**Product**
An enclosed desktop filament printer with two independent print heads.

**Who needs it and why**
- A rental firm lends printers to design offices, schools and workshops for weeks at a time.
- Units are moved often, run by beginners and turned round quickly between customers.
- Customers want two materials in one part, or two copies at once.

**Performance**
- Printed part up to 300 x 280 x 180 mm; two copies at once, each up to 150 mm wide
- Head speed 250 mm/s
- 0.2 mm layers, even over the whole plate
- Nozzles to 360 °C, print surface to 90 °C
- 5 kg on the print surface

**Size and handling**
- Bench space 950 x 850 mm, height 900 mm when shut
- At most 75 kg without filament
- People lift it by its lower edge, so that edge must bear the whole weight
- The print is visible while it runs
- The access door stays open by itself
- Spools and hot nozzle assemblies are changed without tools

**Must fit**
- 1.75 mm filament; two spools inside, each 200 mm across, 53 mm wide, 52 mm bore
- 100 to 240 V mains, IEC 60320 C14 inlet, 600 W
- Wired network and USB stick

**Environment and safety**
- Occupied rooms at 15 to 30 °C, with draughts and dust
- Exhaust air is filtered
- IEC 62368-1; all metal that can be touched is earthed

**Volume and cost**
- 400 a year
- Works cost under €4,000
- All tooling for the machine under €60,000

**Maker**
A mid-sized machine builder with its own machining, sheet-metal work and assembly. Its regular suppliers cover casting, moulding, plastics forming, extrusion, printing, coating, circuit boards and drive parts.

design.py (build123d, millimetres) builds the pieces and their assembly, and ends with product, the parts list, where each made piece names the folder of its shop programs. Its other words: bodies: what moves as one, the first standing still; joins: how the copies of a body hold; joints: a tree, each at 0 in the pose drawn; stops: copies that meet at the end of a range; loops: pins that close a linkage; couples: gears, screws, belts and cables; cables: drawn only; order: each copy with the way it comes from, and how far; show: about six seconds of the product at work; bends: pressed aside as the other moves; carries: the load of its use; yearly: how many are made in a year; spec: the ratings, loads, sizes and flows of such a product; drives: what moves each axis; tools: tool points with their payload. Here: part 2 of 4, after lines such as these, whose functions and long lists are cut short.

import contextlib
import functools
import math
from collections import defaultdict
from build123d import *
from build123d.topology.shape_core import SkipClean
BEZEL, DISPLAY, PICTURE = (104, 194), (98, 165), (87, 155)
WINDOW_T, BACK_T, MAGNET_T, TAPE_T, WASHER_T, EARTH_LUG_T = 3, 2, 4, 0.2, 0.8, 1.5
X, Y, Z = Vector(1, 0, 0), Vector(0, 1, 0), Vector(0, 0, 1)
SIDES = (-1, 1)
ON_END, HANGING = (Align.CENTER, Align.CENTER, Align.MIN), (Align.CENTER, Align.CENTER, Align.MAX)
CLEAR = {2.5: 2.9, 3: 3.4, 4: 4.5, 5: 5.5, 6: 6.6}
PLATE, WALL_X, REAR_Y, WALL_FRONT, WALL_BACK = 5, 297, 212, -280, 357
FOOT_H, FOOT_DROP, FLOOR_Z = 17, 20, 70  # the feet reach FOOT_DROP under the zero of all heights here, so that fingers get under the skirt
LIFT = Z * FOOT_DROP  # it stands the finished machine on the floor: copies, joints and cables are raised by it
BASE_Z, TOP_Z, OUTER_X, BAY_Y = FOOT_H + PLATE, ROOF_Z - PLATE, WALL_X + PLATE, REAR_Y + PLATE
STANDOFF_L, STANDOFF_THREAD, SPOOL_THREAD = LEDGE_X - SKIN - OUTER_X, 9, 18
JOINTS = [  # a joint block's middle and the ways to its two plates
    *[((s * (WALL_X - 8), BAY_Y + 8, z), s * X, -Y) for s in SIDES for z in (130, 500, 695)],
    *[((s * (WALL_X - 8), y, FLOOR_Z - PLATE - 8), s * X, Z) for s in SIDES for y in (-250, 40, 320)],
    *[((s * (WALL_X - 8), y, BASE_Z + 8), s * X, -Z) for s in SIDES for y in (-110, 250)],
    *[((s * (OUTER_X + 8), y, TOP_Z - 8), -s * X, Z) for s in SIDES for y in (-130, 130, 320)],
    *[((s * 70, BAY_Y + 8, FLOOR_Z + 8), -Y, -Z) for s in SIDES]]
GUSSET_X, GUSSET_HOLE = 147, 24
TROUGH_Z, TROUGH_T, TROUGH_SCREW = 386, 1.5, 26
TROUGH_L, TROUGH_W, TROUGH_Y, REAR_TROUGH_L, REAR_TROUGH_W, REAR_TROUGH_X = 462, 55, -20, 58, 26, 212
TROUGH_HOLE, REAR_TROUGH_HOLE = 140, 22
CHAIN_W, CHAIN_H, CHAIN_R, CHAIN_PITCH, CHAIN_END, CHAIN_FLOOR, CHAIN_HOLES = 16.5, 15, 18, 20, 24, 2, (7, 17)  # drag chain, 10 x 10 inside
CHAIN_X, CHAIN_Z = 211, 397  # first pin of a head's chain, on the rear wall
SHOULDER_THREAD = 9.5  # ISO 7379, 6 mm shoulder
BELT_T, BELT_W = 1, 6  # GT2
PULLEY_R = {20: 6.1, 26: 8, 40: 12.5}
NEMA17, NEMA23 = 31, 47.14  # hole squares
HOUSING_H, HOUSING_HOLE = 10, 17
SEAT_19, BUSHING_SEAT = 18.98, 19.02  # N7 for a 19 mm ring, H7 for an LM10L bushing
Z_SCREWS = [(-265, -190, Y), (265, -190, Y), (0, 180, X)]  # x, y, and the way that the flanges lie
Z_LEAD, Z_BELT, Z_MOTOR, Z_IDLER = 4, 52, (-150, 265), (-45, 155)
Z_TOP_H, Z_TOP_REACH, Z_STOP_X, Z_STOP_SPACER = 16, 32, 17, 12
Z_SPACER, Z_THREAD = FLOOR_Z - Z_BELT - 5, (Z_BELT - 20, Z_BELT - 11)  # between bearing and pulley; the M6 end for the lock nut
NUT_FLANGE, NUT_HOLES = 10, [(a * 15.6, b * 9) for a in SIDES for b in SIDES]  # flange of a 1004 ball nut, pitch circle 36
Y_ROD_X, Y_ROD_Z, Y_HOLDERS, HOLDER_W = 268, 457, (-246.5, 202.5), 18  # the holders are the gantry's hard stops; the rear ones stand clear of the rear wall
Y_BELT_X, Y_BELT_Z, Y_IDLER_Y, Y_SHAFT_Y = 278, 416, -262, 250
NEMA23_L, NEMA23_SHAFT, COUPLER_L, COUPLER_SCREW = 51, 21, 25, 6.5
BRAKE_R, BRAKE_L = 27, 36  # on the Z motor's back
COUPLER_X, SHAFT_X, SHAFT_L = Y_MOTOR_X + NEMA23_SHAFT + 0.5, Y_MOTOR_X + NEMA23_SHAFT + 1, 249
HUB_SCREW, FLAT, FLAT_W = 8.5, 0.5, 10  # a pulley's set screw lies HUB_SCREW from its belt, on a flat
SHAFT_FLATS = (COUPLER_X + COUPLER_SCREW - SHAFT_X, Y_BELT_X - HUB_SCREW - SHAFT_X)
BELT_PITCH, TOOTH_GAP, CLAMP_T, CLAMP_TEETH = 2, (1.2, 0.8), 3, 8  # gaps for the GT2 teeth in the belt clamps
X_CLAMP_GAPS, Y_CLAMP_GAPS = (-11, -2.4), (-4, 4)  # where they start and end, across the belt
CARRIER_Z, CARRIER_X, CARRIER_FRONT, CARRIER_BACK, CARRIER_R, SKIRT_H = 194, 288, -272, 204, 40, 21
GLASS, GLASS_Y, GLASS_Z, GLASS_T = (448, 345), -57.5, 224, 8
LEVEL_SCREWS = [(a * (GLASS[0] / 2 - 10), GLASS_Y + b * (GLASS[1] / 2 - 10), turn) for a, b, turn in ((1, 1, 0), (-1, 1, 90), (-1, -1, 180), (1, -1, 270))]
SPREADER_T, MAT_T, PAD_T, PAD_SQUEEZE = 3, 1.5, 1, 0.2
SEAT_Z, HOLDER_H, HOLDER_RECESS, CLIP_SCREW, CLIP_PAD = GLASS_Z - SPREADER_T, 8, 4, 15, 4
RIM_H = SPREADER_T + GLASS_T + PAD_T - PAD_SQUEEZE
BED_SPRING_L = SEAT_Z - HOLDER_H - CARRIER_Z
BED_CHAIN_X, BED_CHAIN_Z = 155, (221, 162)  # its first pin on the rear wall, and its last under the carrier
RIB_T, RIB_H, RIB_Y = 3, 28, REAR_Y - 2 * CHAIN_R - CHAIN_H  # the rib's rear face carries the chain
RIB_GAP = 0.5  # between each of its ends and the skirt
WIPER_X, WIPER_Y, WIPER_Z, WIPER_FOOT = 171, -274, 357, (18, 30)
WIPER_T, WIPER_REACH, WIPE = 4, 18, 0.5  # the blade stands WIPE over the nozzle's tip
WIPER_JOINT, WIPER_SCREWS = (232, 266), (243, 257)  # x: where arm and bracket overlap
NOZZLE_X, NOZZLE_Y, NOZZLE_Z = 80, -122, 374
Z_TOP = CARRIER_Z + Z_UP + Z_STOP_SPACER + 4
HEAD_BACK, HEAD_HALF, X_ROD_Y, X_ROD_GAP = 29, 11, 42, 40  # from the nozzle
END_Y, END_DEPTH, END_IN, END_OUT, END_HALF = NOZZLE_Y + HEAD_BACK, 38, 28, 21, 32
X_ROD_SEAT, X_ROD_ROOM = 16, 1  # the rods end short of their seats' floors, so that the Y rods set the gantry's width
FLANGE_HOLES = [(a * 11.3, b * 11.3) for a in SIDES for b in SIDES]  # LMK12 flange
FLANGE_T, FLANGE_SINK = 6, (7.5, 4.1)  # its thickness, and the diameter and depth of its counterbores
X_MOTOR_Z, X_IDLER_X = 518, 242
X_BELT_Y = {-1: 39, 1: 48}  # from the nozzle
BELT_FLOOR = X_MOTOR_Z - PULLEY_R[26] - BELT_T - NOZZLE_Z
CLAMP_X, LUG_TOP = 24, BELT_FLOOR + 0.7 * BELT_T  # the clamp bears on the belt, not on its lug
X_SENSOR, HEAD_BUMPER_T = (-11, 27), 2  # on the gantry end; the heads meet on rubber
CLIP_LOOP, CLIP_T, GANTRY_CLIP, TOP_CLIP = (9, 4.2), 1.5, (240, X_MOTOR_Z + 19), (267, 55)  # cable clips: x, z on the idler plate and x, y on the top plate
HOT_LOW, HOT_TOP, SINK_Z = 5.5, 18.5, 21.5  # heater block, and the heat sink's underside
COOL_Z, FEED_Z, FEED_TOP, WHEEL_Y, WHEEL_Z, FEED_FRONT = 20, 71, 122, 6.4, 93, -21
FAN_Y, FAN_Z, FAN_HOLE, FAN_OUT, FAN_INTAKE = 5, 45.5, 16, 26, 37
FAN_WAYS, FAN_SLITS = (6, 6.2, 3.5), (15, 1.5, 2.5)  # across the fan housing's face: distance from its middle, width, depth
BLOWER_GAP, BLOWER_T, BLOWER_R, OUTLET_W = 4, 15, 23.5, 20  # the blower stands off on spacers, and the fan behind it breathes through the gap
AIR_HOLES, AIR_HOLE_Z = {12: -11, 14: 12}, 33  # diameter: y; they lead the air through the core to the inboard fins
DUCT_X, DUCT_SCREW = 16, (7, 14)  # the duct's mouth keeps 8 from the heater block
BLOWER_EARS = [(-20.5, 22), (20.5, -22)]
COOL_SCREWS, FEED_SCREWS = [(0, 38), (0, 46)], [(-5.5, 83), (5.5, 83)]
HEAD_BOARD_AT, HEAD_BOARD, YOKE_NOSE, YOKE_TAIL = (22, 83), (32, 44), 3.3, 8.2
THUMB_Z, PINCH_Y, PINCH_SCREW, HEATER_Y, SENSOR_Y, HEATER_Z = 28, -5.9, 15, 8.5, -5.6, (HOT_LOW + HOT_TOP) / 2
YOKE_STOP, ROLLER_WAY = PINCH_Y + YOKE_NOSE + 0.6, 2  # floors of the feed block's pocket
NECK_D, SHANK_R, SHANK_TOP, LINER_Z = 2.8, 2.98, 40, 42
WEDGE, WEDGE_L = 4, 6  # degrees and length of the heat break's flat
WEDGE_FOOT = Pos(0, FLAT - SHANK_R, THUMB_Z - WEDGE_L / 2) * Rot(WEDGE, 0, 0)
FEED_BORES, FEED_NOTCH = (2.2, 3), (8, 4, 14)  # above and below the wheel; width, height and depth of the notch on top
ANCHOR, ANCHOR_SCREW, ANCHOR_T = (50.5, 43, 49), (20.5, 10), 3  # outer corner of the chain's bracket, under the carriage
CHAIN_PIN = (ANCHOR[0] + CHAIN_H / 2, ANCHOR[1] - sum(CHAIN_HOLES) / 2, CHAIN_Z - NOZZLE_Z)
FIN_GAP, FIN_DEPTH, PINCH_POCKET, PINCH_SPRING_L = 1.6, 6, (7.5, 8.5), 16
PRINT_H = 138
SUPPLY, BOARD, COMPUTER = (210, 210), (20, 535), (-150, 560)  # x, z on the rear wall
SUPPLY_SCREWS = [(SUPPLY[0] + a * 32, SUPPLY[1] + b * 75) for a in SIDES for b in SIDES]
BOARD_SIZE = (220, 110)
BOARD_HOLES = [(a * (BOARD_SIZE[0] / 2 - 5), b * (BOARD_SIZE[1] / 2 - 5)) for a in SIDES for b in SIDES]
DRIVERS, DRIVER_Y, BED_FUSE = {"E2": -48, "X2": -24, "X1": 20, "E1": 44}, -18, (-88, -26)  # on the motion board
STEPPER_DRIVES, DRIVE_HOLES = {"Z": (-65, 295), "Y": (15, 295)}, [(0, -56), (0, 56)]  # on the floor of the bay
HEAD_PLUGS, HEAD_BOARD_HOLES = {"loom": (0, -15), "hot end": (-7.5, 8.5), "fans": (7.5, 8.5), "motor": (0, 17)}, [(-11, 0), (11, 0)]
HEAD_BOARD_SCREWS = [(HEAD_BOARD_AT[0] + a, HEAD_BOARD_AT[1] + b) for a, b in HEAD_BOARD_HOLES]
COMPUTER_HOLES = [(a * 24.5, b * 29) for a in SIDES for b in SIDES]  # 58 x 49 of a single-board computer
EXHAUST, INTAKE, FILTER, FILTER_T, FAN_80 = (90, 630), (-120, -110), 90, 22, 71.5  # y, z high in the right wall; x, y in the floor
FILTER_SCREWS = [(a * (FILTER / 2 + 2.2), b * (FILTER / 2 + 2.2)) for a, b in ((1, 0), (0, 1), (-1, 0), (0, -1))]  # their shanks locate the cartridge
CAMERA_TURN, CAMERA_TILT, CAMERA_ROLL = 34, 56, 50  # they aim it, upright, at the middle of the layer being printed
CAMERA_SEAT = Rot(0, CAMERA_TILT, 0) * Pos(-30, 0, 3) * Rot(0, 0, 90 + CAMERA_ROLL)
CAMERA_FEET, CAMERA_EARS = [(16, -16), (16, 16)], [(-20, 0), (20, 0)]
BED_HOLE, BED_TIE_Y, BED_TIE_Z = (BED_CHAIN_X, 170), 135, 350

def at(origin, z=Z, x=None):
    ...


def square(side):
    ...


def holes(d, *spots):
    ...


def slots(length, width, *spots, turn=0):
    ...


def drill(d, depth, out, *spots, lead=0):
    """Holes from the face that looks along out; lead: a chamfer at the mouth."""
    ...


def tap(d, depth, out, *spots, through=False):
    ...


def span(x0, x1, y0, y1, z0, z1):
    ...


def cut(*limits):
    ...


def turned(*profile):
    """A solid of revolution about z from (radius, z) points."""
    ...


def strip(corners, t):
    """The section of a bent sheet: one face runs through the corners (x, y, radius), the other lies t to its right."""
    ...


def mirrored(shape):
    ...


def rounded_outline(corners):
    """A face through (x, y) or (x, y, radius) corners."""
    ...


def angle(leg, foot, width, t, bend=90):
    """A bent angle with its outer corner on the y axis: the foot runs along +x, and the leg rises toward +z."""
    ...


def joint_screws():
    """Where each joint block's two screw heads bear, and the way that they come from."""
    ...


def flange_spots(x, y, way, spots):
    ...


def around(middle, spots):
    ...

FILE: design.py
def trough(length, width, screw):
    """A shelf for a head's drag chain; its edge is turned down, so that the chain rides back onto it."""
    section = [(0, TROUGH_SCREW + 7), (0, 0, 2 * TROUGH_T), (width - 8, 0, TROUGH_T), (width - 1, -7)]
    extrude(Plane.YZ * strip(section, -TROUGH_T), amount=length / 2, both=True)
    drill(CLEAR[4], TROUGH_T, -Y, (-screw, 0, TROUGH_SCREW), (screw, 0, TROUGH_SCREW))


def make_side_trough():
    with BuildPart() as shelf:
        trough(TROUGH_L, TROUGH_W, TROUGH_HOLE)
    return shelf.part


def make_rear_trough():
    with BuildPart() as shelf:
        trough(REAR_TROUGH_L, REAR_TROUGH_W, REAR_TROUGH_HOLE)
        drill(CLEAR[3], TROUGH_T, -Y, *[(s * (REAR_TROUGH_X - CHAIN_X + d), 0, CHAIN_Z - TROUGH_Z) for s in SIDES for d in CHAIN_HOLES])
    return shelf.part


def make_camera_bracket():
    with BuildPart() as bracket:
        angle(54, 24, 50, 3, CAMERA_TILT)
        drill(CLEAR[4], 3, -Z, *[(x, y, 0) for x, y in CAMERA_FEET])
        tap(3, 3, CAMERA_SEAT.z_axis.direction, *[(CAMERA_SEAT * Pos(ear)).position for ear in CAMERA_EARS], through=True)
    return bracket.part


def make_filter_frame():
    with BuildPart() as frame:
        with BuildSketch():
            RectangleRounded(FILTER + 18, FILTER + 18, 7)
            RectangleRounded(FILTER - 12, FILTER - 12, 5, mode=Mode.SUBTRACT)
            holes(CLEAR[4], *FILTER_SCREWS)
        extrude(amount=3)
    return frame.part


def make_fan_plate():
    with BuildPart() as plate:
        with BuildSketch():
            RectangleRounded(58, 67, 4.5)
            holes(CLEAR[2.5], *COMPUTER_HOLES)
            holes(3, *square(2 * FAN_HOLE))
            holes(35, (0, 0))
            with Locations((30.5, 0)):
                RectangleRounded(20, 49, 3, mode=Mode.SUBTRACT)  # it leaves the computer's pin header free
        extrude(amount=3)
    return plate.part


def make_spool_holder():
    with BuildPart() as holder:
        turned((0, 0), (30, 0), (30, 1.5), (25, 1.5), (25, 55), (25.8, 57), (25.8, 57.5), (24.8, 58.5), (0, 58.5))
        tap(6, SPOOL_THREAD, -Z, (0, 0, 0))
    return holder.part


# ---------------------------------------------------------------- axes
def make_bearing_housing():
    """It is screwed on with its seat against the plate, which shuts the outer ring in."""
    with BuildPart() as housing:
        with BuildSketch():
            RectangleRounded(2 * HOUSING_HOLE + 12, 26, 6)
        extrude(amount=HOUSING_H)
        drill(SEAT_19, 6, Z, (0, 0, HOUSING_H), lead=0.5)  # seat for a 626 or 698 bearing
        drill(15, HOUSING_H, Z, (0, 0, HOUSING_H))
        drill(CLEAR[4], HOUSING_H, Z, (-HOUSING_HOLE, 0, HOUSING_H), (HOUSING_HOLE, 0, HOUSING_H))
    return housing.part


def make_screw_top_block():
    with BuildPart() as block:
        extrude(rounded_outline([(-15, -16, 8), (Z_TOP_REACH, -16), (Z_TOP_REACH, 16), (-15, 16, 8)]), amount=Z_TOP_H)
        drill(SEAT_19, 6, Z, (0, 0, Z_TOP_H), lead=0.5)  # seat for a 626 bearing
        drill(15, Z_TOP_H, Z, (0, 0, Z_TOP_H))
        tap(4, 10, X, (Z_TOP_REACH, -9, Z_TOP_H / 2), (Z_TOP_REACH, 9, Z_TOP_H / 2))
        tap(4, 10, -Z, (Z_STOP_X, 0, 0))  # for the bed's top stop
    return block.part


def make_rod_holder():
    reach = WALL_X - Y_ROD_X
    with BuildPart() as holder:
        extrude(rounded_outline([(-14, -14, 3), (reach, -14), (reach, 14), (-14, 14, 3)]), amount=HOLDER_W / 2, both=True)
        drill(12, HOLDER_W, Z, (0, 0, HOLDER_W / 2), lead=0.5)
        tap(4, 9, -X, (-14, 0, 0), through=True)
        tap(5, 12, X, (reach, -8, 0), (reach, 8, 0))
        drill(3, 6, X, (reach, 0, 0))  # for a dowel
        tap(3, 7, Y, (11, 14, 0))  # for a home sensor
    return holder.part


def make_cross_shaft():
    with BuildPart() as shaft:  # one to each side of the motor
        Cylinder(4, SHAFT_L, align=ON_END)
        for z in SHAFT_FLATS:
            cut(4 - FLAT, 4, -4, 4, z - FLAT_W / 2, z + FLAT_W / 2)
    return shaft.part


def make_motor_bracket():
    reach = Y_SHAFT_Y - BAY_Y
    with BuildPart() as bracket:
        angle(reach + 31, 34, 62, 3)
        drill(38.5, 3, -X, (0, 0, reach))
        tap(4, 3, -X, *[(0, a, reach + b) for a, b in square(NEMA23)], through=True)
        with BuildSketch(), Locations((22, -20), (22, 20)):
            SlotOverall(10, CLEAR[4], rotation=90)
        extrude(amount=3, mode=Mode.SUBTRACT)
    return bracket.part


def make_gantry_end():
    with BuildPart() as end:
        add(span(-END_IN, END_OUT, 0, END_DEPTH, -END_HALF, END_HALF))
        fillet(end.edges().filter_by(Axis.Y).group_by(Axis.X)[-1], 2)
        drill(21, END_DEPTH, -Y, (0, 0, 0), lead=0.5)  # seat for an LMK12L bushing
        tap(4, 11, -Y, *[(x, 0, z) for x, z in FLANGE_HOLES])
        tap(4, 9, Y, (-20, END_DEPTH, -8), (-20, END_DEPTH, 8))
        for s in SIDES:
            drill(10, X_ROD_SEAT, -X, (-END_IN, X_ROD_Y - HEAD_BACK, s * X_ROD_GAP / 2), lead=0.5)
            tap(4, 8, s * Z, (-20, X_ROD_Y - HEAD_BACK, s * END_HALF), through=True)
            tap(3, 8, s * Z, *[(Y_BELT_X - Y_ROD_X + dx, END_DEPTH / 2, s * END_HALF) for dx in (-7, 7)], (*X_SENSOR, s * END_HALF))
    return end.part


def make_motor_plate():
    rise = X_MOTOR_Z - Y_ROD_Z
    with BuildPart() as plate:
        with BuildSketch():
            add(rounded_outline([(-25, -30, 2), (23, -30, 2), (23, rise + 22, 3), (-21, rise + 22, 3), (-21, 36), (-25, 32)]))
            holes(21.4, (0, 0))
            holes(22.4, (0, rise))
            holes(CLEAR[4], *FLANGE_HOLES)
            holes(CLEAR[3], *around((0, rise), square(NEMA17)))
            slots(16, 7, (0, 29))
        extrude(amount=PLATE)
    return plate.part


def make_idler_plate():
    rise = X_MOTOR_Z - Y_ROD_Z
    with BuildPart() as plate:
        with BuildSketch():
            add(rounded_outline([(-28, -16, 3), (-12, -16, 3), (-12, rise + 25, 3), (-36, rise + 25, 3), (-36, rise - 11, 3), (-28, rise - 22)]))
            holes(3, (GANTRY_CLIP[0] - Y_ROD_X, GANTRY_CLIP[1] - Y_ROD_Z))
            holes(CLEAR[4], (-20, -8), (-20, 8))
            slots(10, CLEAR[5], (X_IDLER_X - Y_ROD_X + 1, rise))
        extrude(amount=PLATE)
    return plate.part


def tooth_gaps(start, end):
    """In a clamp's top face, for a belt that runs along x; each of its two ends takes half of them."""
    with BuildSketch(Plane.XY.offset(CLAMP_T)) as gaps, Locations((0, (start + end) / 2)), GridLocations(BELT_PITCH, 1, CLAMP_TEETH, 1):
        SlotOverall(end - start, TOOTH_GAP[0], rotation=90)
    extrude(gaps.sketch, amount=-TOOTH_GAP[1], mode=Mode.SUBTRACT)


def make_y_belt_clamp():
    with BuildPart() as clamp:
        with BuildSketch():
            RectangleRounded(18, 24, 2)
            holes(CLEAR[3], (0, -7), (0, 7))
        extrude(amount=CLAMP_T)
        tooth_gaps(*Y_CLAMP_GAPS)
    return clamp.part


# ---------------------------------------------------------------- bed
def make_carrier():
    with BuildPart() as carrier:
        with BuildSketch():
            add(rounded_outline([(-CARRIER_X, CARRIER_FRONT, CARRIER_R), (CARRIER_X, CARRIER_FRONT, CARRIER_R), (CARRIER_X, CARRIER_BACK, 5), (-CARRIER_X, CARRIER_BACK, 5)]))
            with Locations((0, GLASS_Y)):
                RectangleRounded(400, 320, 50, mode=Mode.SUBTRACT)
            holes(12, *[(x, y) for x, y, way in Z_SCREWS])
            holes(4, *[spot for screw in Z_SCREWS for spot in flange_spots(*screw, NUT_HOLES)])
            holes(5.2, *[(x, y) for x, y, turn in LEVEL_SCREWS])
            holes(14, BED_HOLE)  # for the heater's loom
            with Locations((BED_CHAIN_X, CARRIER_BACK)):
                RectangleRounded(CHAIN_W + 8, 22, 4, mode=Mode.SUBTRACT)  # its chain passes here
        extrude(amount=PLATE)
    return carrier.part


def make_carrier_skirt():
    x, back = CARRIER_X, CARRIER_BACK - 5
    with BuildPart() as skirt:
        extrude(strip([(-x, back), (-x, CARRIER_FRONT, CARRIER_R), (x, CARRIER_FRONT, CARRIER_R), (x, back)], -2), amount=SKIRT_H)
    return skirt.part


def make_carrier_rib():
    with BuildPart() as rib:  # it joins the skirt's sides in front of the rear nut
        with BuildSketch():
            Rectangle(2 * (CARRIER_X - 2 - RIB_GAP), RIB_H, align=(Align.CENTER, Align.MAX))
            holes(3, *[(BED_CHAIN_X, BED_CHAIN_Z[1] + d - CARRIER_Z + PLATE) for d in CHAIN_HOLES])
        extrude(amount=RIB_T)
    return rib.part


def make_glass_holder():
    with BuildPart() as holder:
        extrude(Pos(0, 0, -HOLDER_H) * rounded_outline([(-14, -14, 4), (20, -14), (20, 20, 6), (-14, 20)]), amount=HOLDER_H + RIM_H)
        extrude(rounded_outline([(-20, -20), (10.2, -20), (10.2, 10.2, 3.2), (-20, 10.2)]), amount=RIM_H, mode=Mode.SUBTRACT)
        drill(12, HOLDER_RECESS, Z, (0, 0, 0))
        tap(5, HOLDER_H, Z, (0, 0, 0), through=True)
        tap(3, 7, Z, (CLIP_SCREW, CLIP_SCREW, RIM_H))
    return holder.part


def make_glass_clip():
    with BuildPart() as clip:
        with BuildSketch():
            with Locations((-5.5, -5.5)):
                Circle(13)
            holes(CLEAR[3], (0, 0))
        extrude(amount=2)
    return clip.part


def make_levelling_knob():
    with BuildPart() as knob:
        turned((0, 0), (10.5, 0), (11, 0.5), (11, 7.5), (10.5, 8), (6, 8), (6, 13.5), (5.5, 14), (0, 14))
        tap(5, 14, Z, (0, 0, 14), through=True)
    return knob.part


def make_heat_spreader():
    """It lies loose under the glass in the four holders, with room to grow."""
    with BuildPart() as plate:
        with BuildSketch():
            RectangleRounded(GLASS[0] - 0.5, GLASS[1] - 0.5, 4)
        extrude(amount=SPREADER_T)
    return plate.part


def sleeve(outer, inner, length):
    with BuildPart() as tube:
        Cylinder(outer / 2, length, align=ON_END)
        Cylinder(inner / 2, length, align=ON_END, mode=Mode.SUBTRACT)
    return tube.part


def make_bed_spring():
    return sleeve(9, 6.2, BED_SPRING_L)


def make_wiper_arm():
    with BuildPart() as arm:
        extrude(strip([(0, 28), (0, 0, 2 * WIPER_T), (WIPER_JOINT[1] - WIPER_X, 0)], -WIPER_T), amount=9, both=True)
        tap(3, WIPER_T, -X, (0, WIPER_REACH, 0), through=True)
        tap(3, WIPER_T, -Y, *[(x - WIPER_X, 0, 0) for x in WIPER_SCREWS], through=True)
        with BuildSketch(Plane.XZ):
            with Locations((22, 0)):
                SlotOverall(12, 4)
        extrude(amount=-WIPER_T, mode=Mode.SUBTRACT)
    return arm.part


def make_wiper_bracket():
    with BuildPart() as bracket:
        angle(WIPER_FOOT[1] + WIPER_T + 7, WALL_X - WIPER_JOINT[0], 18, WIPER_T)
        tap(3, WIPER_T, -X, *[(0, 0, y + WIPER_T) for y in WIPER_FOOT], through=True)
        drill(CLEAR[3], WIPER_T, -Z, *[(WALL_X - x, 0, 0) for x in WIPER_SCREWS])
    return bracket.part


def make_wiper_blade():
    with BuildPart() as blade:
        with BuildSketch():
            RectangleRounded(22, 2 * (NOZZLE_Z + WIPE - WIPER_Z), 2)
            slots(7, CLEAR[3], (0, 0), turn=90)  # sets its height
        extrude(amount=2)
    return blade.part


def make_wiper_clamp():
    with BuildPart() as clamp:
        with BuildSketch():
            RectangleRounded(22, 18, 2)
            holes(CLEAR[3], (0, 0))
        extrude(amount=2)
    return clamp.part


def make_print():
    """A knurled bolt, as the machine prints it."""
    teeth, rows, rise = 30, 12, 4
    layers = [[Vector(41 - 2 * ((k + row) % 2), 0, row * rise).rotate(Axis.Z, k * 180 / teeth) for k in range(2 * teeth)] for row in range(rows + 1)]
    facets = [Face(Wire.make_polygon(corners)) for low, high in zip(layers, layers[1:]) for k in range(2 * teeth)
              for a, b, c, d in [(low[k - 1], low[k], high[k], high[k - 1])]
              for corners in (((a, b, c), (a, c, d)) if math.hypot(a.X, a.Y) < 40 else ((a, b, d), (b, c, d)))]
    knurl = Solid(Shell(facets + [Face(Wire.make_polygon(layers[0])), Face(Wire.make_polygon(layers[-1]))])).fix()
    top = rows * rise
    ribs = [point for z in range(top + 6, PRINT_H - 3, 4) for point in ((19.5, z), (21.3, z + 1.8), (21.3, z + 2.2))]  # rings for the thread
    with BuildPart() as bolt:
        add(knurl)
        turned((0, top), (38.5, top), (35, top + 3.5), (19.5, top + 3.5), *ribs, (19.5, PRINT_H), (0, PRINT_H))
    return bolt.part


# ---------------------------------------------------------------- heads; drawn for the right one, about the nozzle's tip
def clamp_screw_y(s):
    return X_BELT_Y[s] + s * 6


def carriage(s):
    back, low = HEAD_BACK + 28, Y_ROD_Z - NOZZLE_Z - X_ROD_GAP / 2
    with BuildPart() as block:
        outline = rounded_outline([(-HEAD_HALF, 33, 3), (HEAD_HALF, 33, 3), (HEAD_HALF, ANCHOR[2], 5.5), (47, ANCHOR[2]), (47, 123), (CLAMP_X + 10, 123, 5.5),
                                   (CLAMP_X + 10, LUG_TOP), (CLAMP_X - 10, LUG_TOP), (CLAMP_X - 10, 117, 5.5), (-HEAD_HALF, 117)])
        extrude(Plane.XZ.offset(-back) * outline, amount=28)
        edge = X_BELT_Y[s] + s * 3.2
        cut(0, 50, *sorted((edge, edge - s * 30)), BELT_FLOOR, 140)
        cut(0, 50, *sorted((edge - s * 6.7, edge - s * 30)), BELT_FLOOR - 3, 140)  # the other head's belt passes here
        seats = [(47, X_ROD_Y, low), (47, X_ROD_Y, low + X_ROD_GAP)]
        drill(BUSHING_SEAT, 56.5, X, *seats, lead=0.5)  # for LM10L bushings, set against a shoulder with retaining compound while they sit on the rods
        drill(15, 58, X, *seats)
        drill(CLEAR[3], 28, Y, *[(x, back, z) for x, z in COOL_SCREWS + FEED_SCREWS])
        drill(6, 14, Y, *[(x, back, z) for x, z in COOL_SCREWS + FEED_SCREWS])
        tap(3, 7, Y, *[(x, back, z) for x, z in HEAD_BOARD_SCREWS])
        tap(3, 6, -Z, *[(ANCHOR[0] - ANCHOR_SCREW[0], ANCHOR[1] + a * ANCHOR_SCREW[1], ANCHOR[2]) for a in SIDES])
        tap(3, 7, Z, *[(CLAMP_X + dx, clamp_screw_y(s), LUG_TOP) for dx in (-5, 5)])
    return block.part


def make_right_carriage():
    return carriage(1)


def make_left_carriage():
    return mirrored(carriage(-1))


def make_x_belt_clamp():
    with BuildPart() as clamp:
        with BuildSketch():
            add(rounded_outline([(-10, -9, 1.5), (10, -9, 1.5), (10, 4.5, 1.5), (-10, 4.5, 1.5)]))
            holes(CLEAR[3], (-5, 0), (5, 0))
        extrude(amount=CLAMP_T)
        tooth_gaps(*X_CLAMP_GAPS)
    return clamp.part


def make_chain_anchor():
    drop = ANCHOR[2] - CHAIN_PIN[2]
    with BuildPart() as anchor:
        angle(drop + 8, 27, 28, ANCHOR_T)
        drill(CLEAR[3], ANCHOR_T, -Z, *[(ANCHOR_SCREW[0], a * ANCHOR_SCREW[1], 0) for a in SIDES])
        tap(3, ANCHOR_T, -X, *[(0, d - sum(CHAIN_HOLES) / 2, drop) for d in CHAIN_HOLES], through=True)
    return anchor.part


def make_right_feed_block():
    motor = [(WHEEL_Y + a, WHEEL_Z + b) for a, b in square(NEMA17)]
    with BuildPart() as block:
        add(span(-HEAD_HALF, HEAD_HALF, FEED_FRONT, HEAD_BACK, FEED_Z, FEED_TOP))
        chamfer(block.edges().filter_by(Axis.X).group_by(Axis.Z)[-1].sort_by(Axis.Y)[0], 6)
        drill(22.2, 2.3, X, (HEAD_HALF, WHEEL_Y, WHEEL_Z))  # NEMA 17 pilot
        drill(13, 2 * HEAD_HALF, X, (HEAD_HALF, WHEEL_Y, WHEEL_Z))
        drill(CLEAR[3], 2 * HEAD_HALF, -X, *[(-HEAD_HALF, y, z) for y, z in motor])
        drill(6, 6, -X, *[(-HEAD_HALF, y, z) for y, z in motor])
        for width, floor in ((10.2, YOKE_STOP), (5.4, ROLLER_WAY)):
            with BuildSketch(Plane.XZ.offset(-FEED_FRONT)), Locations((0, WHEEL_Z)):
                RectangleRounded(width, 12.2, 2.2)
            extrude(amount=FEED_FRONT - floor, mode=Mode.SUBTRACT)
        tap(3, 6, -Y, *[(0, FEED_FRONT, WHEEL_Z + s * PINCH_SCREW) for s in SIDES])
        tap(3, 7, Y, *[(x, HEAD_BACK, z) for x, z in FEED_SCREWS])
        tap(5, 6, Z, (0, 0, FEED_TOP))
        drill(FEED_BORES[0], FEED_TOP - WHEEL_Z, Z, (0, 0, FEED_TOP))  # it aims the filament at the wider bore under the nip
        drill(FEED_BORES[1], WHEEL_Z - FEED_Z, -Z, (0, 0, FEED_Z))
        with BuildSketch(Plane.XZ.offset(-FEED_FRONT)), Locations((0, FEED_TOP)):
            RectangleRounded(FEED_NOTCH[0], 2 * FEED_NOTCH[1], 2.2)
        extrude(amount=-FEED_NOTCH[2], mode=Mode.SUBTRACT)
    return block.part


def make_left_feed_block():
    return mirrored(make_right_feed_block())


def make_feed_wheel():
    with BuildPart() as wheel:
        turned((0, -4), (5.2, -4), (5.5, -3.7), (5.5, 8.2), (5.2, 8.5), (0, 8.5))  # knurled where the filament runs
        drill(5, 12.5, Z, (0, 0, 8.5))
        tap(3, 5.5, X, (5.5, 0, 5.5), through=True)
    return wheel.part


def make_pinch_yoke():
    with BuildPart() as yoke:
        with BuildSketch(Plane.XZ.offset(YOKE_TAIL)):
            RectangleRounded(10, 12, 2.3)
        extrude(amount=-YOKE_TAIL - YOKE_NOSE)
        cut(-2.2, 2.2, -5.5, 5, -7, 7)
        drill(3, 10, X, (5, 0, 0))
    return yoke.part


def make_pinch_plate():
    with BuildPart() as plate:
        with BuildSketch():
            RectangleRounded(20, 2 * PINCH_SCREW + 11, 3)
            holes(12, (0, 0))
            holes(CLEAR[3], (0, -PINCH_SCREW), (0, PINCH_SCREW))
        extrude(amount=5)
    return plate.part


def make_pinch_knob():
    with BuildPart() as knob:
        turned((0, 0), (5.3, 0), (6, 0.7), (6, 5), (5.2, 5), (5.2, 7), (9, 7), (9.5, 7.5), (9.5, 14), (9, 14.5), (0, 14.5))  # M12 x 1
        drill(*PINCH_POCKET, -Z, (0, 0, 0))
    return knob.part


def make_pinch_spring():
    return sleeve(7, 4.6, PINCH_SPRING_L)


def make_cooling_block():
    front = 2 * FAN_Y - HEAD_BACK
    core = span(FIN_DEPTH - HEAD_HALF, HEAD_HALF - FIN_DEPTH, front, HEAD_BACK, SINK_Z, FEED_Z)
    with BuildPart() as block:
        add(span(-HEAD_HALF, HEAD_HALF, front, HEAD_BACK, SINK_Z, FEED_Z))
        with Locations(*[(s * HEAD_HALF, FAN_Y, FAN_Z) for s in SIDES]), Locations(*[(0, 0, 3 * k - 10.5) for k in range(8)]):
            Box(2 * FIN_DEPTH, 60, FIN_GAP, mode=Mode.SUBTRACT)
        drill(6, 19, -Z, (0, 0, SINK_Z), lead=0.4)
        drill(4, 2, -Z, (0, -10, SINK_Z), (0, 10, SINK_Z))
        drill(4.1, FEED_Z - LINER_Z, Z, (0, 0, FEED_Z))  # the liner stands on its floor
        drill(2.5, FEED_Z - SINK_Z, Z, (0, 0, FEED_Z))
        tap(4, -front, -Y, (0, front, THUMB_Z), through=True)
        tap(3, 7, Y, *[(x, HEAD_BACK, z) for x, z in COOL_SCREWS])
        for s in SIDES:
            tap(3, 5.5, s * X, *[(s * HEAD_HALF, FAN_Y + a, FAN_Z + b) for a, b in square(2 * FAN_HOLE)])
        with SkipClean():  # an air hole's wall is plain in the core, and open to the slots beside it
            for d, y in AIR_HOLES.items():
                hole = Solid.make_cylinder(d / 2, FEED_Z - AIR_HOLE_Z, Plane((0, y, AIR_HOLE_Z), Y))
                add([hole & core, *(hole - core).solids()], mode=Mode.SUBTRACT)
    return block.part


def make_thumb_screw():
    with BuildPart() as screw:
        turned((0, 0), (1.5, 0), (2, 0.5), (2, 16), (1.5, 16), (1.5, 17.6), (7.1, 17.6), (7.5, 18), (7.5, 22.1), (7.1, 22.5), (0, 22.5))  # M4
    return screw.part


def make_fan_housing():
    """About the fan's axis; z = 0 on the face that carries the blower."""
    with BuildPart() as housing:
        Box(47, FEED_Z - COOL_Z, 14, align=HANGING)
        with BuildSketch(Plane.XY.offset(-5)):
            RectangleRounded(40.6, 40.6, 3.1)
        extrude(amount=-9, mode=Mode.SUBTRACT)
        drill(FAN_INTAKE, 5, Z, (0, 0, 0))
        for off, width, depth in (FAN_WAYS, FAN_SLITS):  # air comes in here, and all round under the blower
            with Locations((0, -off), (0, off)):
                Box(60, width, depth, align=HANGING, mode=Mode.SUBTRACT)
        drill(CLEAR[3], 5, Z, *[(a, b, 0) for a, b in square(2 * FAN_HOLE)])
        drill(6, 3.3, Z, *[(a, b, 0) for a, b in square(2 * FAN_HOLE)])
        tap(3, 7, Z, *[(a, b, 0) for a, b in BLOWER_EARS])
        tap(3, 5.2, -Y, *[(s * DUCT_SCREW[1], COOL_Z - FAN_Z, -DUCT_SCREW[0]) for s in SIDES], through=True)
    return housing.part


def make_fan_duct():
    """About the nozzle's tip in x and z, and the fan's axis in y; it takes the air from the blower's corner, and aims it under the heater block, at the tip."""
    near, wall = FAN_OUT + BLOWER_GAP, 1.2
    far = near + BLOWER_T
    with BuildPart() as duct:
        extrude(Plane.XZ * rounded_outline([(DUCT_X, 5), (far, 5, 11), (far, COOL_Z), (near, COOL_Z), (near, 15.8, 3), (DUCT_X, 9.2)]), amount=10, both=True)
        extrude(Plane.XZ * rounded_outline([(near, 5), (far, 5, 11), (far, COOL_Z), (near, COOL_Z)]), amount=BLOWER_R)
        add(span(DUCT_X - 0.5, near + 0.5, -18, 18, COOL_Z - 2, COOL_Z))
        way = rounded_outline([(8, 4), (22, 4), (22, 5 + wall), (near + 4, 5 + wall), (near + 4, 16)])
        extrude(Plane.XZ * way, amount=10 - wall, both=True, mode=Mode.SUBTRACT)
        room = rounded_outline([(near + wall, 5 + wall), (far - wall, 5 + wall, 11 - wall), (far - wall, COOL_Z - wall), (near + wall, COOL_Z - wall)])
        extrude(Plane.XZ.offset(wall - 10) * room, amount=BLOWER_R + 10 - 2 * wall, mode=Mode.SUBTRACT)
        cut(near + wall, far - wall, wall - BLOWER_R, OUTLET_W - BLOWER_R - wall, COOL_Z - 2, COOL_Z)
        drill(CLEAR[3], 2, Z, *[(FAN_OUT - DUCT_SCREW[0], s * DUCT_SCREW[1], COOL_Z) for s in SIDES])
    return duct.part


def make_heater_block():
    with BuildPart() as block:
        add(span(-8, 8, -9, 14, HOT_LOW, HOT_TOP))
        tap(6, HOT_TOP - HOT_LOW, Z, (0, 0, HOT_TOP), through=True)  # nozzle and heat break seal against each other in it
        drill(6, 16, X, (8, HEATER_Y, HEATER_Z))  # 6 x 20 cartridge
        drill(3, 16, X, (8, SENSOR_Y, HEATER_Z))  # 3 x 15 sensor
        tap(3, HEATER_Z - HOT_LOW, -Z, (0, HEATER_Y, HOT_LOW), through=True)
        tap(2.5, HEATER_Z - HOT_LOW, -Z, (4.5, SENSOR_Y, HOT_LOW), through=True)
    return block.part


def make_heat_break():
    """The thumb screw bears on a slanted flat: it clocks the hot end, leaves room to level the two nozzles, and wedges tighter under the feeder's push."""
    r = SHANK_R
    with BuildPart() as tube:
        turned((1, 12.5), (2.4, 12.5), (r, 13.1), (r, HOT_TOP), (NECK_D / 2, HOT_TOP), (NECK_D / 2, SINK_Z), (r, SINK_Z),
               (r, SHANK_TOP - 0.4), (2.6, SHANK_TOP), (1.6, SHANK_TOP), (1, SHANK_TOP - 0.6))  # M6 at the hot end; the shank goes in with heat-sink paste
        with Locations(WEDGE_FOOT):
            Box(2 * r, 2, WEDGE_L, align=(Align.CENTER, Align.MAX, Align.MIN), mode=Mode.SUBTRACT)
    return tube.part


def circuit_board(size, spots, peg, pegs):
    with BuildPart() as board:
        with BuildSketch():
            Rectangle(*size)
            holes(3.2, *spots)
            holes(peg, *pegs)
        extrude(amount=1.6)
    return board.part


def make_head_board():
    return circuit_board(HEAD_BOARD, HEAD_BOARD_HOLES, 3, around(HEAD_PLUGS["loom"], [(-5.35, -1.75), (5.35, -1.75)]))  # the pegs of a Micro-Fit 3.0 socket


def make_motion_board():
    return circuit_board(BOARD_SIZE, BOARD_HOLES, 2.4, [BED_FUSE])  # the peg of a fuse holder


# ---------------------------------------------------------------- standard and bought parts
def socket(af, depth, top):
    with BuildSketch(Plane.XY.offset(top)) as hexagon:
        RegularPolygon(af / 2, 6, major_radius=False)
    extrude(hexagon.sketch, amount=-depth, mode=Mode.SUBTRACT)


def make_cap_screw(d, length):
    head, key = {2.5: (4.5, 2), 3: (5.5, 2.5), 4: (7, 3), 5: (8.5, 4), 6: (10, 5)}[d]
    with BuildPart() as screw:
        turned((0, -length), (0.38 * d, -length), (d / 2, 0.12 * d - length), (d / 2, 0), (head / 2, 0), (head / 2, 0.9 * d), (head / 2 - 0.1 * d, d), (0, d))
        socket(key, 0.55 * d, d)
    return screw.part


def make_button_screw(d, length):
    head, high, key = {3: (5.7, 1.65, 2), 4: (7.6, 2.2, 2.5)}[d]
    with BuildPart() as screw:
        turned((0, -length), (0.38 * d, -length), (d / 2, 0.12 * d - length), (d / 2, 0), (head / 2, 0), (head / 2, 0.15 * high), (0.42 * head, 0.55 * high), (0.23 * head, high), (0, high))
        socket(key, 0.6 * high, high)
    return screw.part


def make_hex_screw(d, length):
    across_flats, high = {5: (8, 3.5)}[d]
    with BuildPart() as screw:
        turned((0, -length), (0.38 * d, -length), (d / 2, 0.12 * d - length), (d / 2, 0), (0, 0))
        with BuildSketch():
            RegularPolygon(across_flats / 2, 6, major_radius=False)
        extrude(amount=high)
    return screw.part


def make_set_screw(d, length):
    with BuildPart() as screw:
        turned((0, -length), (0.38 * d, -length), (d / 2, 0.12 * d - length), (d / 2, 0), (0, 0))
        socket(d / 2, 0.4 * length, 0)
    return screw.part


def make_nut(d, af, high, collar=0):
    with BuildPart() as nut:
        with BuildSketch():
            RegularPolygon(af / 2, 6, major_radius=False)
        extrude(amount=high)
        Cylinder(0.46 * af, high + collar, align=ON_END)
        drill(d, high + collar, -Z, (0, 0, 0))
    return nut.part


def make_shoulder_screw():
    with BuildPart() as screw:
        turned((0, -SHOULDER_THREAD), (2.5, -SHOULDER_THREAD), (2.5, 0), (3, 0), (3, 10), (5, 10), (5, 14.5), (0, 14.5))
        socket(3, 2.5, 14.5)
    return screw.part


def make_pillar(d, length):
    with BuildPart() as pillar:
        with BuildSketch():
            RegularPolygon(2.5, 6, major_radius=False)
        extrude(amount=length)
        Cylinder(d / 2, 4.5, align=HANGING)
        drill(d, 6, Z, (0, 0, length))
    return pillar.part


def make_pin(d, length):
    with BuildPart() as pin:
        Cylinder(d / 2, length, align=ON_END)
        chamfer(pin.edges().filter_by(GeomType.CIRCLE), min(d / 12, length / 5, 0.6))
    return pin.part


def make_slab(length, width, t, corner=1):
    with BuildPart() as slab:
        with BuildSketch():
            RectangleRounded(length, width, corner)
        extrude(amount=t)
    return slab.part


def make_stepper(side, length, pilot, shaft):
    """The fixed part; its face lies on z = 0, its plug on +x."""
    with BuildPart() as motor:
        for z0, z1, corner in ((0, 8, 4), (8, length - 9, 6.5), (length - 9, length, 4)):
            with BuildSketch(Plane.XY.offset(-z0)) as section:
                Rectangle(side, side)
                chamfer(section.vertices(), corner)
            extrude(amount=z0 - z1)
        Cylinder(pilot / 2, 2, align=ON_END)
        add(span(side / 2 - 1, side / 2 + 4, -8, 8, -length, 9 - length))
        drill(shaft + 0.1, length + 2, Z, (0, 0, 2))
        drill(shaft + 4, 1.5, -Z, (0, 0, -length))
        drill(0.55 * side + 0.4, length - 13.8, Z, (0, 0, -6.9))
        if side < 50:
            drill(3, 5, Z, *[(a, b, 0) for a, b in square(NEMA17)])
            drill(5, 1.5, -Z, *[(a, b, -length) for a, b in square(NEMA17)])
        else:
            drill(CLEAR[4], 5, Z, *[(a, b, 0) for a, b in square(NEMA23)])
            with Locations(*[(1.1 * a, 1.1 * b, -5) for a, b in square(NEMA23)]):
                Box(13, 13, length, align=HANGING, mode=Mode.SUBTRACT)
    return motor.part

def make_braked_stepper():
    """The Z motor's fixed part, with the brake that the maker fits to its free shaft end."""
    with BuildPart() as motor:
        add(make_stepper(56.4, NEMA23_L, 38.1, 6.35))
        with Locations((0, 0, -NEMA23_L)):
            Cylinder(BRAKE_R, BRAKE_L, align=HANGING)
        drill(6.45, NEMA23_SHAFT + 1, Z, (0, 0, -NEMA23_L))
    return motor.part


def make_rotor(side, length, shaft, reach, tail=-3):
    """reach and tail: how far the shaft stands out of the motor's face and back."""
    with BuildPart() as rotor:
        r, drum, end = shaft / 2, 0.275 * side, -length - tail
        turned((0, end), (r - 0.4, end), (r, end + 0.4), (r, 7 - length), (drum, 7 - length), (drum, -7), (r, -7), (r, reach - 0.4), (r - 0.4, reach), (0, reach))
        cut(r - FLAT, r, -r, r, 3, reach)  # flat for the set screw
        if tail > 0:
            cut(r - FLAT, r, -r, r, end, -length - 3)
    return rotor.part


def make_coupler():
    with BuildPart() as coupler:
        Cylinder(10, COUPLER_L)
        drill(6.35, COUPLER_L / 2, -Z, (0, 0, -COUPLER_L / 2), lead=0.4)
        drill(8, COUPLER_L / 2, Z, (0, 0, COUPLER_L / 2), lead=0.4)
        drill(4, 10, X, *[(10, 0, a * COUPLER_SCREW) for a in SIDES])
    return coupler.part


def make_pulley(teeth, bore):
    r = PULLEY_R[teeth]
    with BuildPart() as pulley:
        with BuildSketch():
            Circle(r)
            with PolarLocations(r - 0.15, teeth):
                Circle(0.58, mode=Mode.SUBTRACT)
        extrude(amount=4, both=True)
        turned((0, -5), (r + 2.4, -5), (r + 2.4, -4), (0, -4))
        turned((0, 4), (r + 2.4, 4), (r + 2.4, 5), (8, 5), (8, 12), (0, 12))
        drill(bore, 17, Z, (0, 0, 12))
        drill(3, 8, X, (8, 0, HUB_SCREW))
    return pulley.part


def make_idler():
    with BuildPart() as idler:
        turned((4.05, -4.8), (10.4, -4.8), (10.4, -4), (8, -4), (8, 4), (10.4, 4), (10.4, 4.8), (4.05, 4.8), (4.05, 2.05), (5.05, 2.05), (5.05, -2.05), (4.05, -2.05))
    return idler.part


def make_idler_sleeve():
    with BuildPart() as core:
        turned((2.55, -5), (4, -5), (4, -2), (5, -2), (5, 2), (4, 2), (4, 5), (2.55, 5))
    return core.part


def make_belt(*wheels):
    """A closed belt anticlockwise round (x, y, radius); it runs with its back on a wheel of negative radius."""
    def loop(off):
        round_ = [(Vector(x, y), r + off if r > 0 else r - BELT_T + off) for x, y, r in wheels]
        runs = []
        for (a, ra), (b, rb) in zip(round_, round_[1:] + round_[:1]):
            side = (b - a).normalized().rotate(Axis.Z, -math.degrees(math.acos((ra - rb) / (b - a).length)))
            runs.append((a + side * ra, b + side * rb))
        edges = [edge for (p, q), (nxt, _) in zip(runs, runs[1:] + runs[:1]) for edge in (Edge.make_line(p, q), Edge.make_tangent_arc(q, q - p, nxt))]
        return Wire(edges)
    with BuildPart() as belt:
        extrude(Face(loop(BELT_T), [loop(0)]), amount=BELT_W / 2, both=True)
    return belt.part


def make_ball_screw():
    """Both journals are g6 and slide into their bearings; a lock nut clamps the lower one against its shoulder, and the upper one floats."""
    foot, head, end = FLOOR_Z + 6, Z_TOP + Z_TOP_H, Z_THREAD[0]
    with BuildPart() as screw:
        turned((0, end), (2.6, end), (3, end + 0.4), (3, foot), (5, foot), (5, head - 7), (3, head - 7), (3, head + 1.6), (2.6, head + 2), (0, head + 2))
        cut(3 - FLAT, 3, -3, 3, Z_THREAD[1], Z_BELT - 4)  # flat for the set screw
    return screw.part


def make_ball_nut():
    with BuildPart() as nut:
        with BuildSketch():
            Circle(23)
            Rectangle(46, 28, mode=Mode.INTERSECT)
            holes(CLEAR[4], *NUT_HOLES)
        extrude(amount=-NUT_FLANGE)
        Cylinder(13, 44, align=HANGING)
        drill(10.06, 44, Z, (0, 0, 0))
    return nut.part


def make_flange_bushing():
    with BuildPart() as bushing:
        with BuildSketch():
            Circle(21)
            Rectangle(32, 32, mode=Mode.INTERSECT)
            holes(CLEAR[4], *FLANGE_HOLES)
        extrude(amount=FLANGE_T)
        Cylinder(10.5, 51, align=HANGING)
        drill(12.04, 57, Z, (0, 0, FLANGE_T))
        drill(*FLANGE_SINK, Z, *[(x, y, FLANGE_T) for x, y in FLANGE_HOLES])
    return bushing.part


def make_axial_fan(side, high, pitch, hole):
    with BuildPart() as fan:
        with BuildSketch():
            RectangleRounded(side, side, side / 10)
            holes(0.94 * side, (0, 0))
            holes(hole, *square(pitch))
            Circle(0.23 * side)
        extrude(amount=high)
        with Locations((0, 0, high / 2)), PolarLocations(0.345 * side, 7):
            Box(0.27 * side, 0.2 * side, 0.8, rotation=(35, 0, 0))
    return fan.part


def make_blower():
    """Its outlet leaves the scroll at a tangent."""
    low, side = COOL_Z - FAN_Z, OUTLET_W - BLOWER_R
    with BuildPart() as blower:
        with BuildSketch():
            Circle(BLOWER_R)
            add(rounded_outline([(-BLOWER_R, low), (side, low), (side, 0), (-BLOWER_R, 0)]))
            for a, b in BLOWER_EARS:
                SlotCenterPoint((a / 2, b / 2), (a, b), 6)
            holes(CLEAR[3], *BLOWER_EARS)
        extrude(amount=BLOWER_T)
        drill(32, BLOWER_T - 1.5, Z, (0, 0, BLOWER_T))
        cut(1.2 - BLOWER_R, side - 1.2, low, -4, 1.5, BLOWER_T - 1.2)
        Cylinder(10, 13, align=ON_END)
    return blower.part


def make_liner():
    length = FEED_Z - LINER_Z
    with BuildPart() as liner:
        turned((1, 0), (2, 0), (2, length), (1.8, length), (1, length - 1.4))
    return liner.part


def make_chain_end():
    """An end bracket of a drag chain, about its pin; the cables are tied to its bar."""
    with BuildPart() as end:
        with BuildSketch(Plane.XZ), Locations((0, CHAIN_H / 2)):
            Circle(CHAIN_H / 2)
            Rectangle(CHAIN_END, CHAIN_H, align=(Align.MIN, Align.CENTER))
            holes(4, (0, 0))
        extrude(amount=CHAIN_W / 2, both=True)
        cut(-CHAIN_H, CHAIN_END, 3 - CHAIN_W / 2, CHAIN_W / 2 - 3, CHAIN_FLOOR, CHAIN_H - 2)
        cut(-CHAIN_H, CHAIN_END - 3, 3 - CHAIN_W / 2, CHAIN_W / 2 - 3, CHAIN_FLOOR, CHAIN_H)
        drill(CLEAR[3], CHAIN_FLOOR, -Z, *[(d, 0, 0) for d in CHAIN_HOLES])
    return end.part


def make_cable_clip():
    reach, r = CLIP_LOOP
    with BuildPart() as clip:
        with BuildSketch(Plane.XZ):
            with Locations((-4, 0)):
                Rectangle(reach + 4, CLIP_T, align=Align.MIN)
            with Locations(CLIP_LOOP):
                Circle(r)
            holes(5.2, CLIP_LOOP)
        extrude(amount=4.5, both=True)
        drill(CLEAR[3], CLIP_T, -Z, (0, 0, 0))
    return clip.part


def make_driver_module():
    with BuildPart() as module:
        with GridLocations(1, 12.7, 1, 2):
            Box(20.3, 2.5, 11, align=ON_END)  # socket strips
        add(span(-10.15, 10.15, -7.6, 7.6, 11, 12.6))
        add(span(-4.5, 4.5, -4.5, 4.5, 12.6, 25.6))  # chip and heat sink
        with Locations((0, 0, 25.6)), GridLocations(2, 1, 4, 1):
            Box(1.1, 9, 10, align=HANGING, mode=Mode.SUBTRACT)
    return module.part


def make_stepper_drive():
    with BuildPart() as drive:
        add(make_slab(75, 118, 3, 2))
        add(span(-37.5, 37.5, -50, 50, 3, 34))
        cut(24, 37.5, -44, 44, 20, 34)  # terminal strips
        with Locations((-12, 0, 34)), GridLocations(6, 1, 7, 1):
            Box(3, 100, 8, align=HANGING, mode=Mode.SUBTRACT)
        drill(CLEAR[4], 3, Z, *[(a, b, 3) for a, b in DRIVE_HOLES])
    return drive.part


def make_nozzle():
    with BuildPart() as nozzle:
        turned((0.175, 0), (0.5, 0), (2.4, 2), (3, 2), (3, 12.5), (1, 12.5), (1, 1.8), (0.175, 0.8))
        with BuildSketch(Plane.XY.offset(2)):
            RegularPolygon(3.5, 6, major_radius=False)
            holes(2, (0, 0))
        extrude(amount=3)
    return nozzle.part


def make_coupling():
    with BuildPart() as coupling:
        turned((1.2, -4.5), (2.5, -4.5), (2.5, 0), (4.5, 0), (4.5, 12.5), (3, 12.5), (3, 13.5), (5, 13.5), (5, 15), (2.05, 15), (2.05, 2), (1.2, 2))
    return coupling.part


def make_sensor():
    with BuildPart() as sensor:
        add(span(-8.5, 16.5, -4, 4, 0, 7))
        drill(3.2, 7, Z, (0, 0, 7))
    return sensor.part


def make_gusset():
    with BuildPart() as gusset:
        extrude(Plane.YZ * rounded_outline([(0, 0), (40, 0), (40, 6), (6, 40), (0, 40)]), amount=18, both=True)
        cut(-14, 14, 5, 40, 5, 40)
        drill(CLEAR[5], 5, -Z, (0, GUSSET_HOLE, 0))
        drill(CLEAR[5], 5, -Y, (0, 0, GUSSET_HOLE))
    return gusset.part


def make_foot():
    with BuildPart() as foot:
        turned((0, -FOOT_DROP), (13, -FOOT_DROP), (15, 2 - FOOT_DROP), (15, FOOT_H), (3, FOOT_H), (3, FOOT_H + 12), (0, FOOT_H + 12))
    return foot.part


def make_grommet(hole):
    r = hole / 2
    with BuildPart() as grommet:
        turned((r - 2, -1.5), (r + 1.5, -1.5), (r + 1.5, 0), (r, 0), (r, PLATE), (r + 0.6, PLATE), (r - 0.3, PLATE + 2), (r - 2, PLATE + 2))
    return grommet.part


def make_board_support():
    with BuildPart() as support:
        Box(16, 16, 1.5, align=ON_END)
        Cylinder(3, 8, align=ON_END)
    return support.part


def make_cable_tie():
    with BuildPart() as tie:
        Box(19, 19, 1.5, align=ON_END)
        with BuildSketch(Plane.YZ), Locations((0, 6)):
            RectangleRounded(18, 11, 3)
            RectangleRounded(16, 9, 2, mode=Mode.SUBTRACT)
        extrude(amount=2, both=True)
    return tie.part


def make_earth_lug():
    with BuildPart() as lug:
        with BuildSketch():
            Circle(4.5)
            Rectangle(12, 4, align=(Align.MIN, Align.CENTER))
            holes(4.3, (0, 0))
        extrude(amount=EARTH_LUG_T)
    return lug.part


def make_spool():
    with BuildPart() as spool:
        turned((26, 0), (100, 0), (100, 3), (88, 3), (88, 50), (100, 50), (100, 53), (26, 53))
    return spool.part


def make_panel_unit(kind):
    """A round button or socket for a 19 mm panel hole."""
    with BuildPart() as unit:
        turned((0, -24), (9.4, -24), (9.4, 0), (12, 0), (12, 1), (11, 2), (0, 2))
        if kind == "button":
            with BuildSketch(Plane.XY.offset(2)):
                Circle(8)
                holes(14, (0, 0))
            extrude(amount=-1, mode=Mode.SUBTRACT)
        else:
            w, h = {"usb": (6.3, 2.6), "network": (5.9, 4.2)}[kind]
            cut(-w, w, -h, h, -8, 2)
    return unit.part


def make_display():
    with BuildPart() as display:
        add(make_slab(*DISPLAY, 6, 3).moved(Pos(0, 0, -6)))
        add(make_slab(PICTURE[0] - 0.6, PICTURE[1] - 0.6, 1.6, 2))
        add(span(-28, 28, -40, 40, -13, -6))
    return display.part


def make_supply():
    with BuildPart() as supply:
        Box(105, 218, 63, align=ON_END)
        cut(-48, 48, -109, -92, 25, 63)  # terminal strip
        with Locations((0, 55, 63)), GridLocations(8, 1, 9, 1):
            Box(4, 60, 3, mode=Mode.SUBTRACT)
        drill(4, 6, -Z, *[(x - SUPPLY[0], z - SUPPLY[1], 0) for x, z in SUPPLY_SCREWS])
    return supply.part


def make_computer():
    with BuildPart() as computer:
        add(span(-28, 28, -52.5, 32.5, 0, 1.5))
        drill(2.75, 2, -Z, *[(a, b, 0) for a, b in COMPUTER_HOLES])
        for limits in ((-26, -10, -54, -34, 1.5, 15), (-6, 8, -54, -37, 1.5, 17), (12, 26, -54, -37, 1.5, 17),  # network and USB sockets
                       (22, 27, -25, 25, 1.5, 10), (-7, 7, -2, 12, 1.5, 3), (-29, -18, -4, 11, 1.5, 7), (-6, 6, 22, 35, -1.4, 0)):  # header, processor, video socket, card
            add(span(*limits))
    return computer.part


def make_inlet():
    with BuildPart() as inlet:  # IEC 60320 C14, with fuse drawer and rocker switch
        add(make_slab(50, 58, 3, 5))
        add(span(-13.5, 13.5, -23, 23, -28, 0))
        add(span(-9, 9, 9, 21, 3, 6))
        cut(-12, 12, -21, -4, -12, 3)
        drill(CLEAR[3], 3, Z, (-20, 0, 3), (20, 0, 3))
    return inlet.part


def make_camera():
    with BuildPart() as camera:
        add(make_slab(48, 12, 3, 3))
        add(make_slab(30, 30, 14, 3))
        Cylinder(7, 24, align=ON_END)
        drill(CLEAR[3], 3, Z, *[(a, b, 3) for a, b in CAMERA_EARS])
    return camera.part


# ---------------------------------------------------------------- where the copies stand, in the order of assembly
places, bodies, joins, joints, couples, loops, stops, order = defaultdict(list), defaultdict(list, frame=[]), [], [], [], [], [], []
benches, catalogue = [order], {}


def copy(piece, place, body="frame"):
    places[piece].append(Pos(LIFT) * Location(place))
    bodies[body].append(f"{piece}-{len(places[piece])}")
    return bodies[body][-1]


def step(names, way=None, travel=40, **how):
    benches[-1].append({"put": names, **({"from": list(way), "travel": travel} if way else {}), **how})


def fit(piece, place, way=None, travel=40, body="frame", **how):
    """One copy, brought in from way."""
    name = copy(piece, place, body)
    step([name], way, travel, **how)
    return name


@contextlib.contextmanager
def bench(name, way=None, travel=40, **how):
    """What is fitted inside is built aside, and then goes in as one."""
    benches.append([])
    yield
    steps = benches.pop()
    benches[-1].append({"group": name, "steps": steps})
    step(["@" + name], way, travel, **how)


def screws(kind, d, length, out, spots, body="frame", clear=4):
    """Screws whose heads look along out. Those on the gantry, heads, bed and motors get threadlocker, but for the hot ends."""
    piece = f"{kind} screw M{d}x{length}"
    catalogue[piece] = {"bought": f"{dict(Cap='ISO4762', Button='ISO7380', Hex='ISO4017', Set='ISO4026')[kind]} M{d}x{length}"}
    names = [copy(piece, at(spot, out), body) for spot in spots]
    step(names, out, length + clear)
    return names


def nuts(piece, out, spots, body="frame"):
    step([copy(piece, at(spot, out), body) for spot in spots], out, 16)


def washers(out, spots, body="frame"):
    """Gives the places of the screw heads on them."""
    step([copy("Washer M4", at(spot, out), body) for spot in spots], out, 6)
    return [Vector(spot) + out * WASHER_T for spot in spots]


def hinge(name, on, spot, axis, **more):
    joints.append({"name": name, "type": "hinge", "on": on, "moves": name, "at": list(Vector(spot) + LIFT), "axis": list(axis), **more})


def slide(name, on, spot, axis, travel, **more):
    joints.append({"name": name, "type": "slide", "on": on, "moves": name, "at": list(Vector(spot) + LIFT), "axis": list(axis), "range": list(travel), **more})


def bearing(size, place, way, outer_on, inner_on):
    rings = [copy(f"Bearing {size} outer", place, outer_on), copy(f"Bearing {size} inner", place, inner_on)]
    step(rings, way, 20)
    return rings


def stepper(kind, place, on, name):
    pair = [copy(f"{kind} motor", place, on), copy(f"{kind} rotor", place, name)]
    step(pair)
    hinge(name, on, place.position, place.z_axis.direction)
    return pair


def pulley(teeth, bore, place, way, body, travel=30):
    """Its set screw bears on the shaft's flat, and is locked with threadlocker."""
    name = fit(f"Pulley {teeth}T bore {bore}", place, way, travel, body)
    length = math.floor(8 - bore / 2 + FLAT)
    screws("Set", 3, length, place.x_axis.direction, [(place * Pos(bore / 2 - FLAT + length, 0, HUB_SCREW)).position], body)
    return name


def idler(name, middle, out, spacer, on):
    """An idler on a screw through a slot, which tensions its belt."""
    with bench(name, out, 30):
        screws("Cap", 5, {8: 30, 14: 40, 23: 45}[spacer], out, [middle + out * 5], on)
        wheel = copy("Idler", at(middle, out), name)
        step([copy("Idler sleeve", at(middle, out), on), wheel], -out, 50)
        fit(f"Spacer 5x{spacer}", at(middle - out * 5, -out), -out, 40, on)
    nuts("Lock nut M5", -out, [middle - out * (5 + spacer + PLATE)], on)
    hinge(name, on, middle, out)
    return wheel


def chain_end(piece, place, screw, body="frame"):
    out = place.z_axis.direction
    fit(piece, place, out, 20, body)
    screws("Button", 3, screw, out, [(place * Pos(d, 0, CHAIN_FLOOR)).position for d in CHAIN_HOLES], body)


def cable_clip(place, body="frame"):
    out = place.z_axis.direction
    fit("Cable clip", place, out, 20, body)
    screws("Button", 3, 6, out, [place.position + out * CLIP_T], body)


def by_belt(follower, wheel, driver, driving, belt, **more):
    couples.append({"follows": follower, "drive": driver, "between": [wheel, driving], "belt": belt, **more})


def join_plates(*wanted):
    """Screws through the plates that wanted picks, into their joint blocks."""
    for way in (X, -X, -Y, Z, -Z):
        if spots := [spot for spot, out in joint_screws() if out == way and any(pick(spot, out) for pick in wanted)]:
            screws("Cap", 5, 16, way, spots)


def joint_blocks(way, pick):
    step([copy("Joint block", at(middle, first.cross(second), first)) for middle, first, second in JOINTS if pick(middle, second)], way, 30)


def nearest_wall(x):
    return X * math.copysign(1, x) if x else Y


def build_frame():
    fit("Floor plate", Pos(0, 0, FLOOR_Z - PLATE))
    for drive in STEPPER_DRIVES.values():
        fit("Stepper drive", Pos(*drive, FLOOR_Z), Z)
        screws("Button", 4, 8, Z, [(x, y, FLOOR_Z + 3) for x, y in around(drive, DRIVE_HOLES)])
    joint_blocks(-Z, lambda middle, second: second == Z and middle[2] < FLOOR_Z)
    joint_blocks(Z, lambda middle, second: second == -Z and middle[2] > FLOOR_Z)
    join_plates(lambda spot, out: out in (Z, -Z) and FLOOR_Z - 6 < spot.Z < FLOOR_Z + 1)
    fit("Rear wall", Plane.XZ.offset(-BAY_Y), Z, 30)
    joint_blocks(Y, lambda middle, second: second == -Y and middle[2] > 100)
    join_plates(lambda spot, out: out == -Y)
    fit("Left wall", Plane.YZ.offset(-OUTER_X), -X)
    fit("Right wall", Plane.YZ.offset(WALL_X), X)
    join_plates(lambda spot, out: out in (X, -X) and BASE_Z + 10 < spot.Z < TOP_Z - 9)
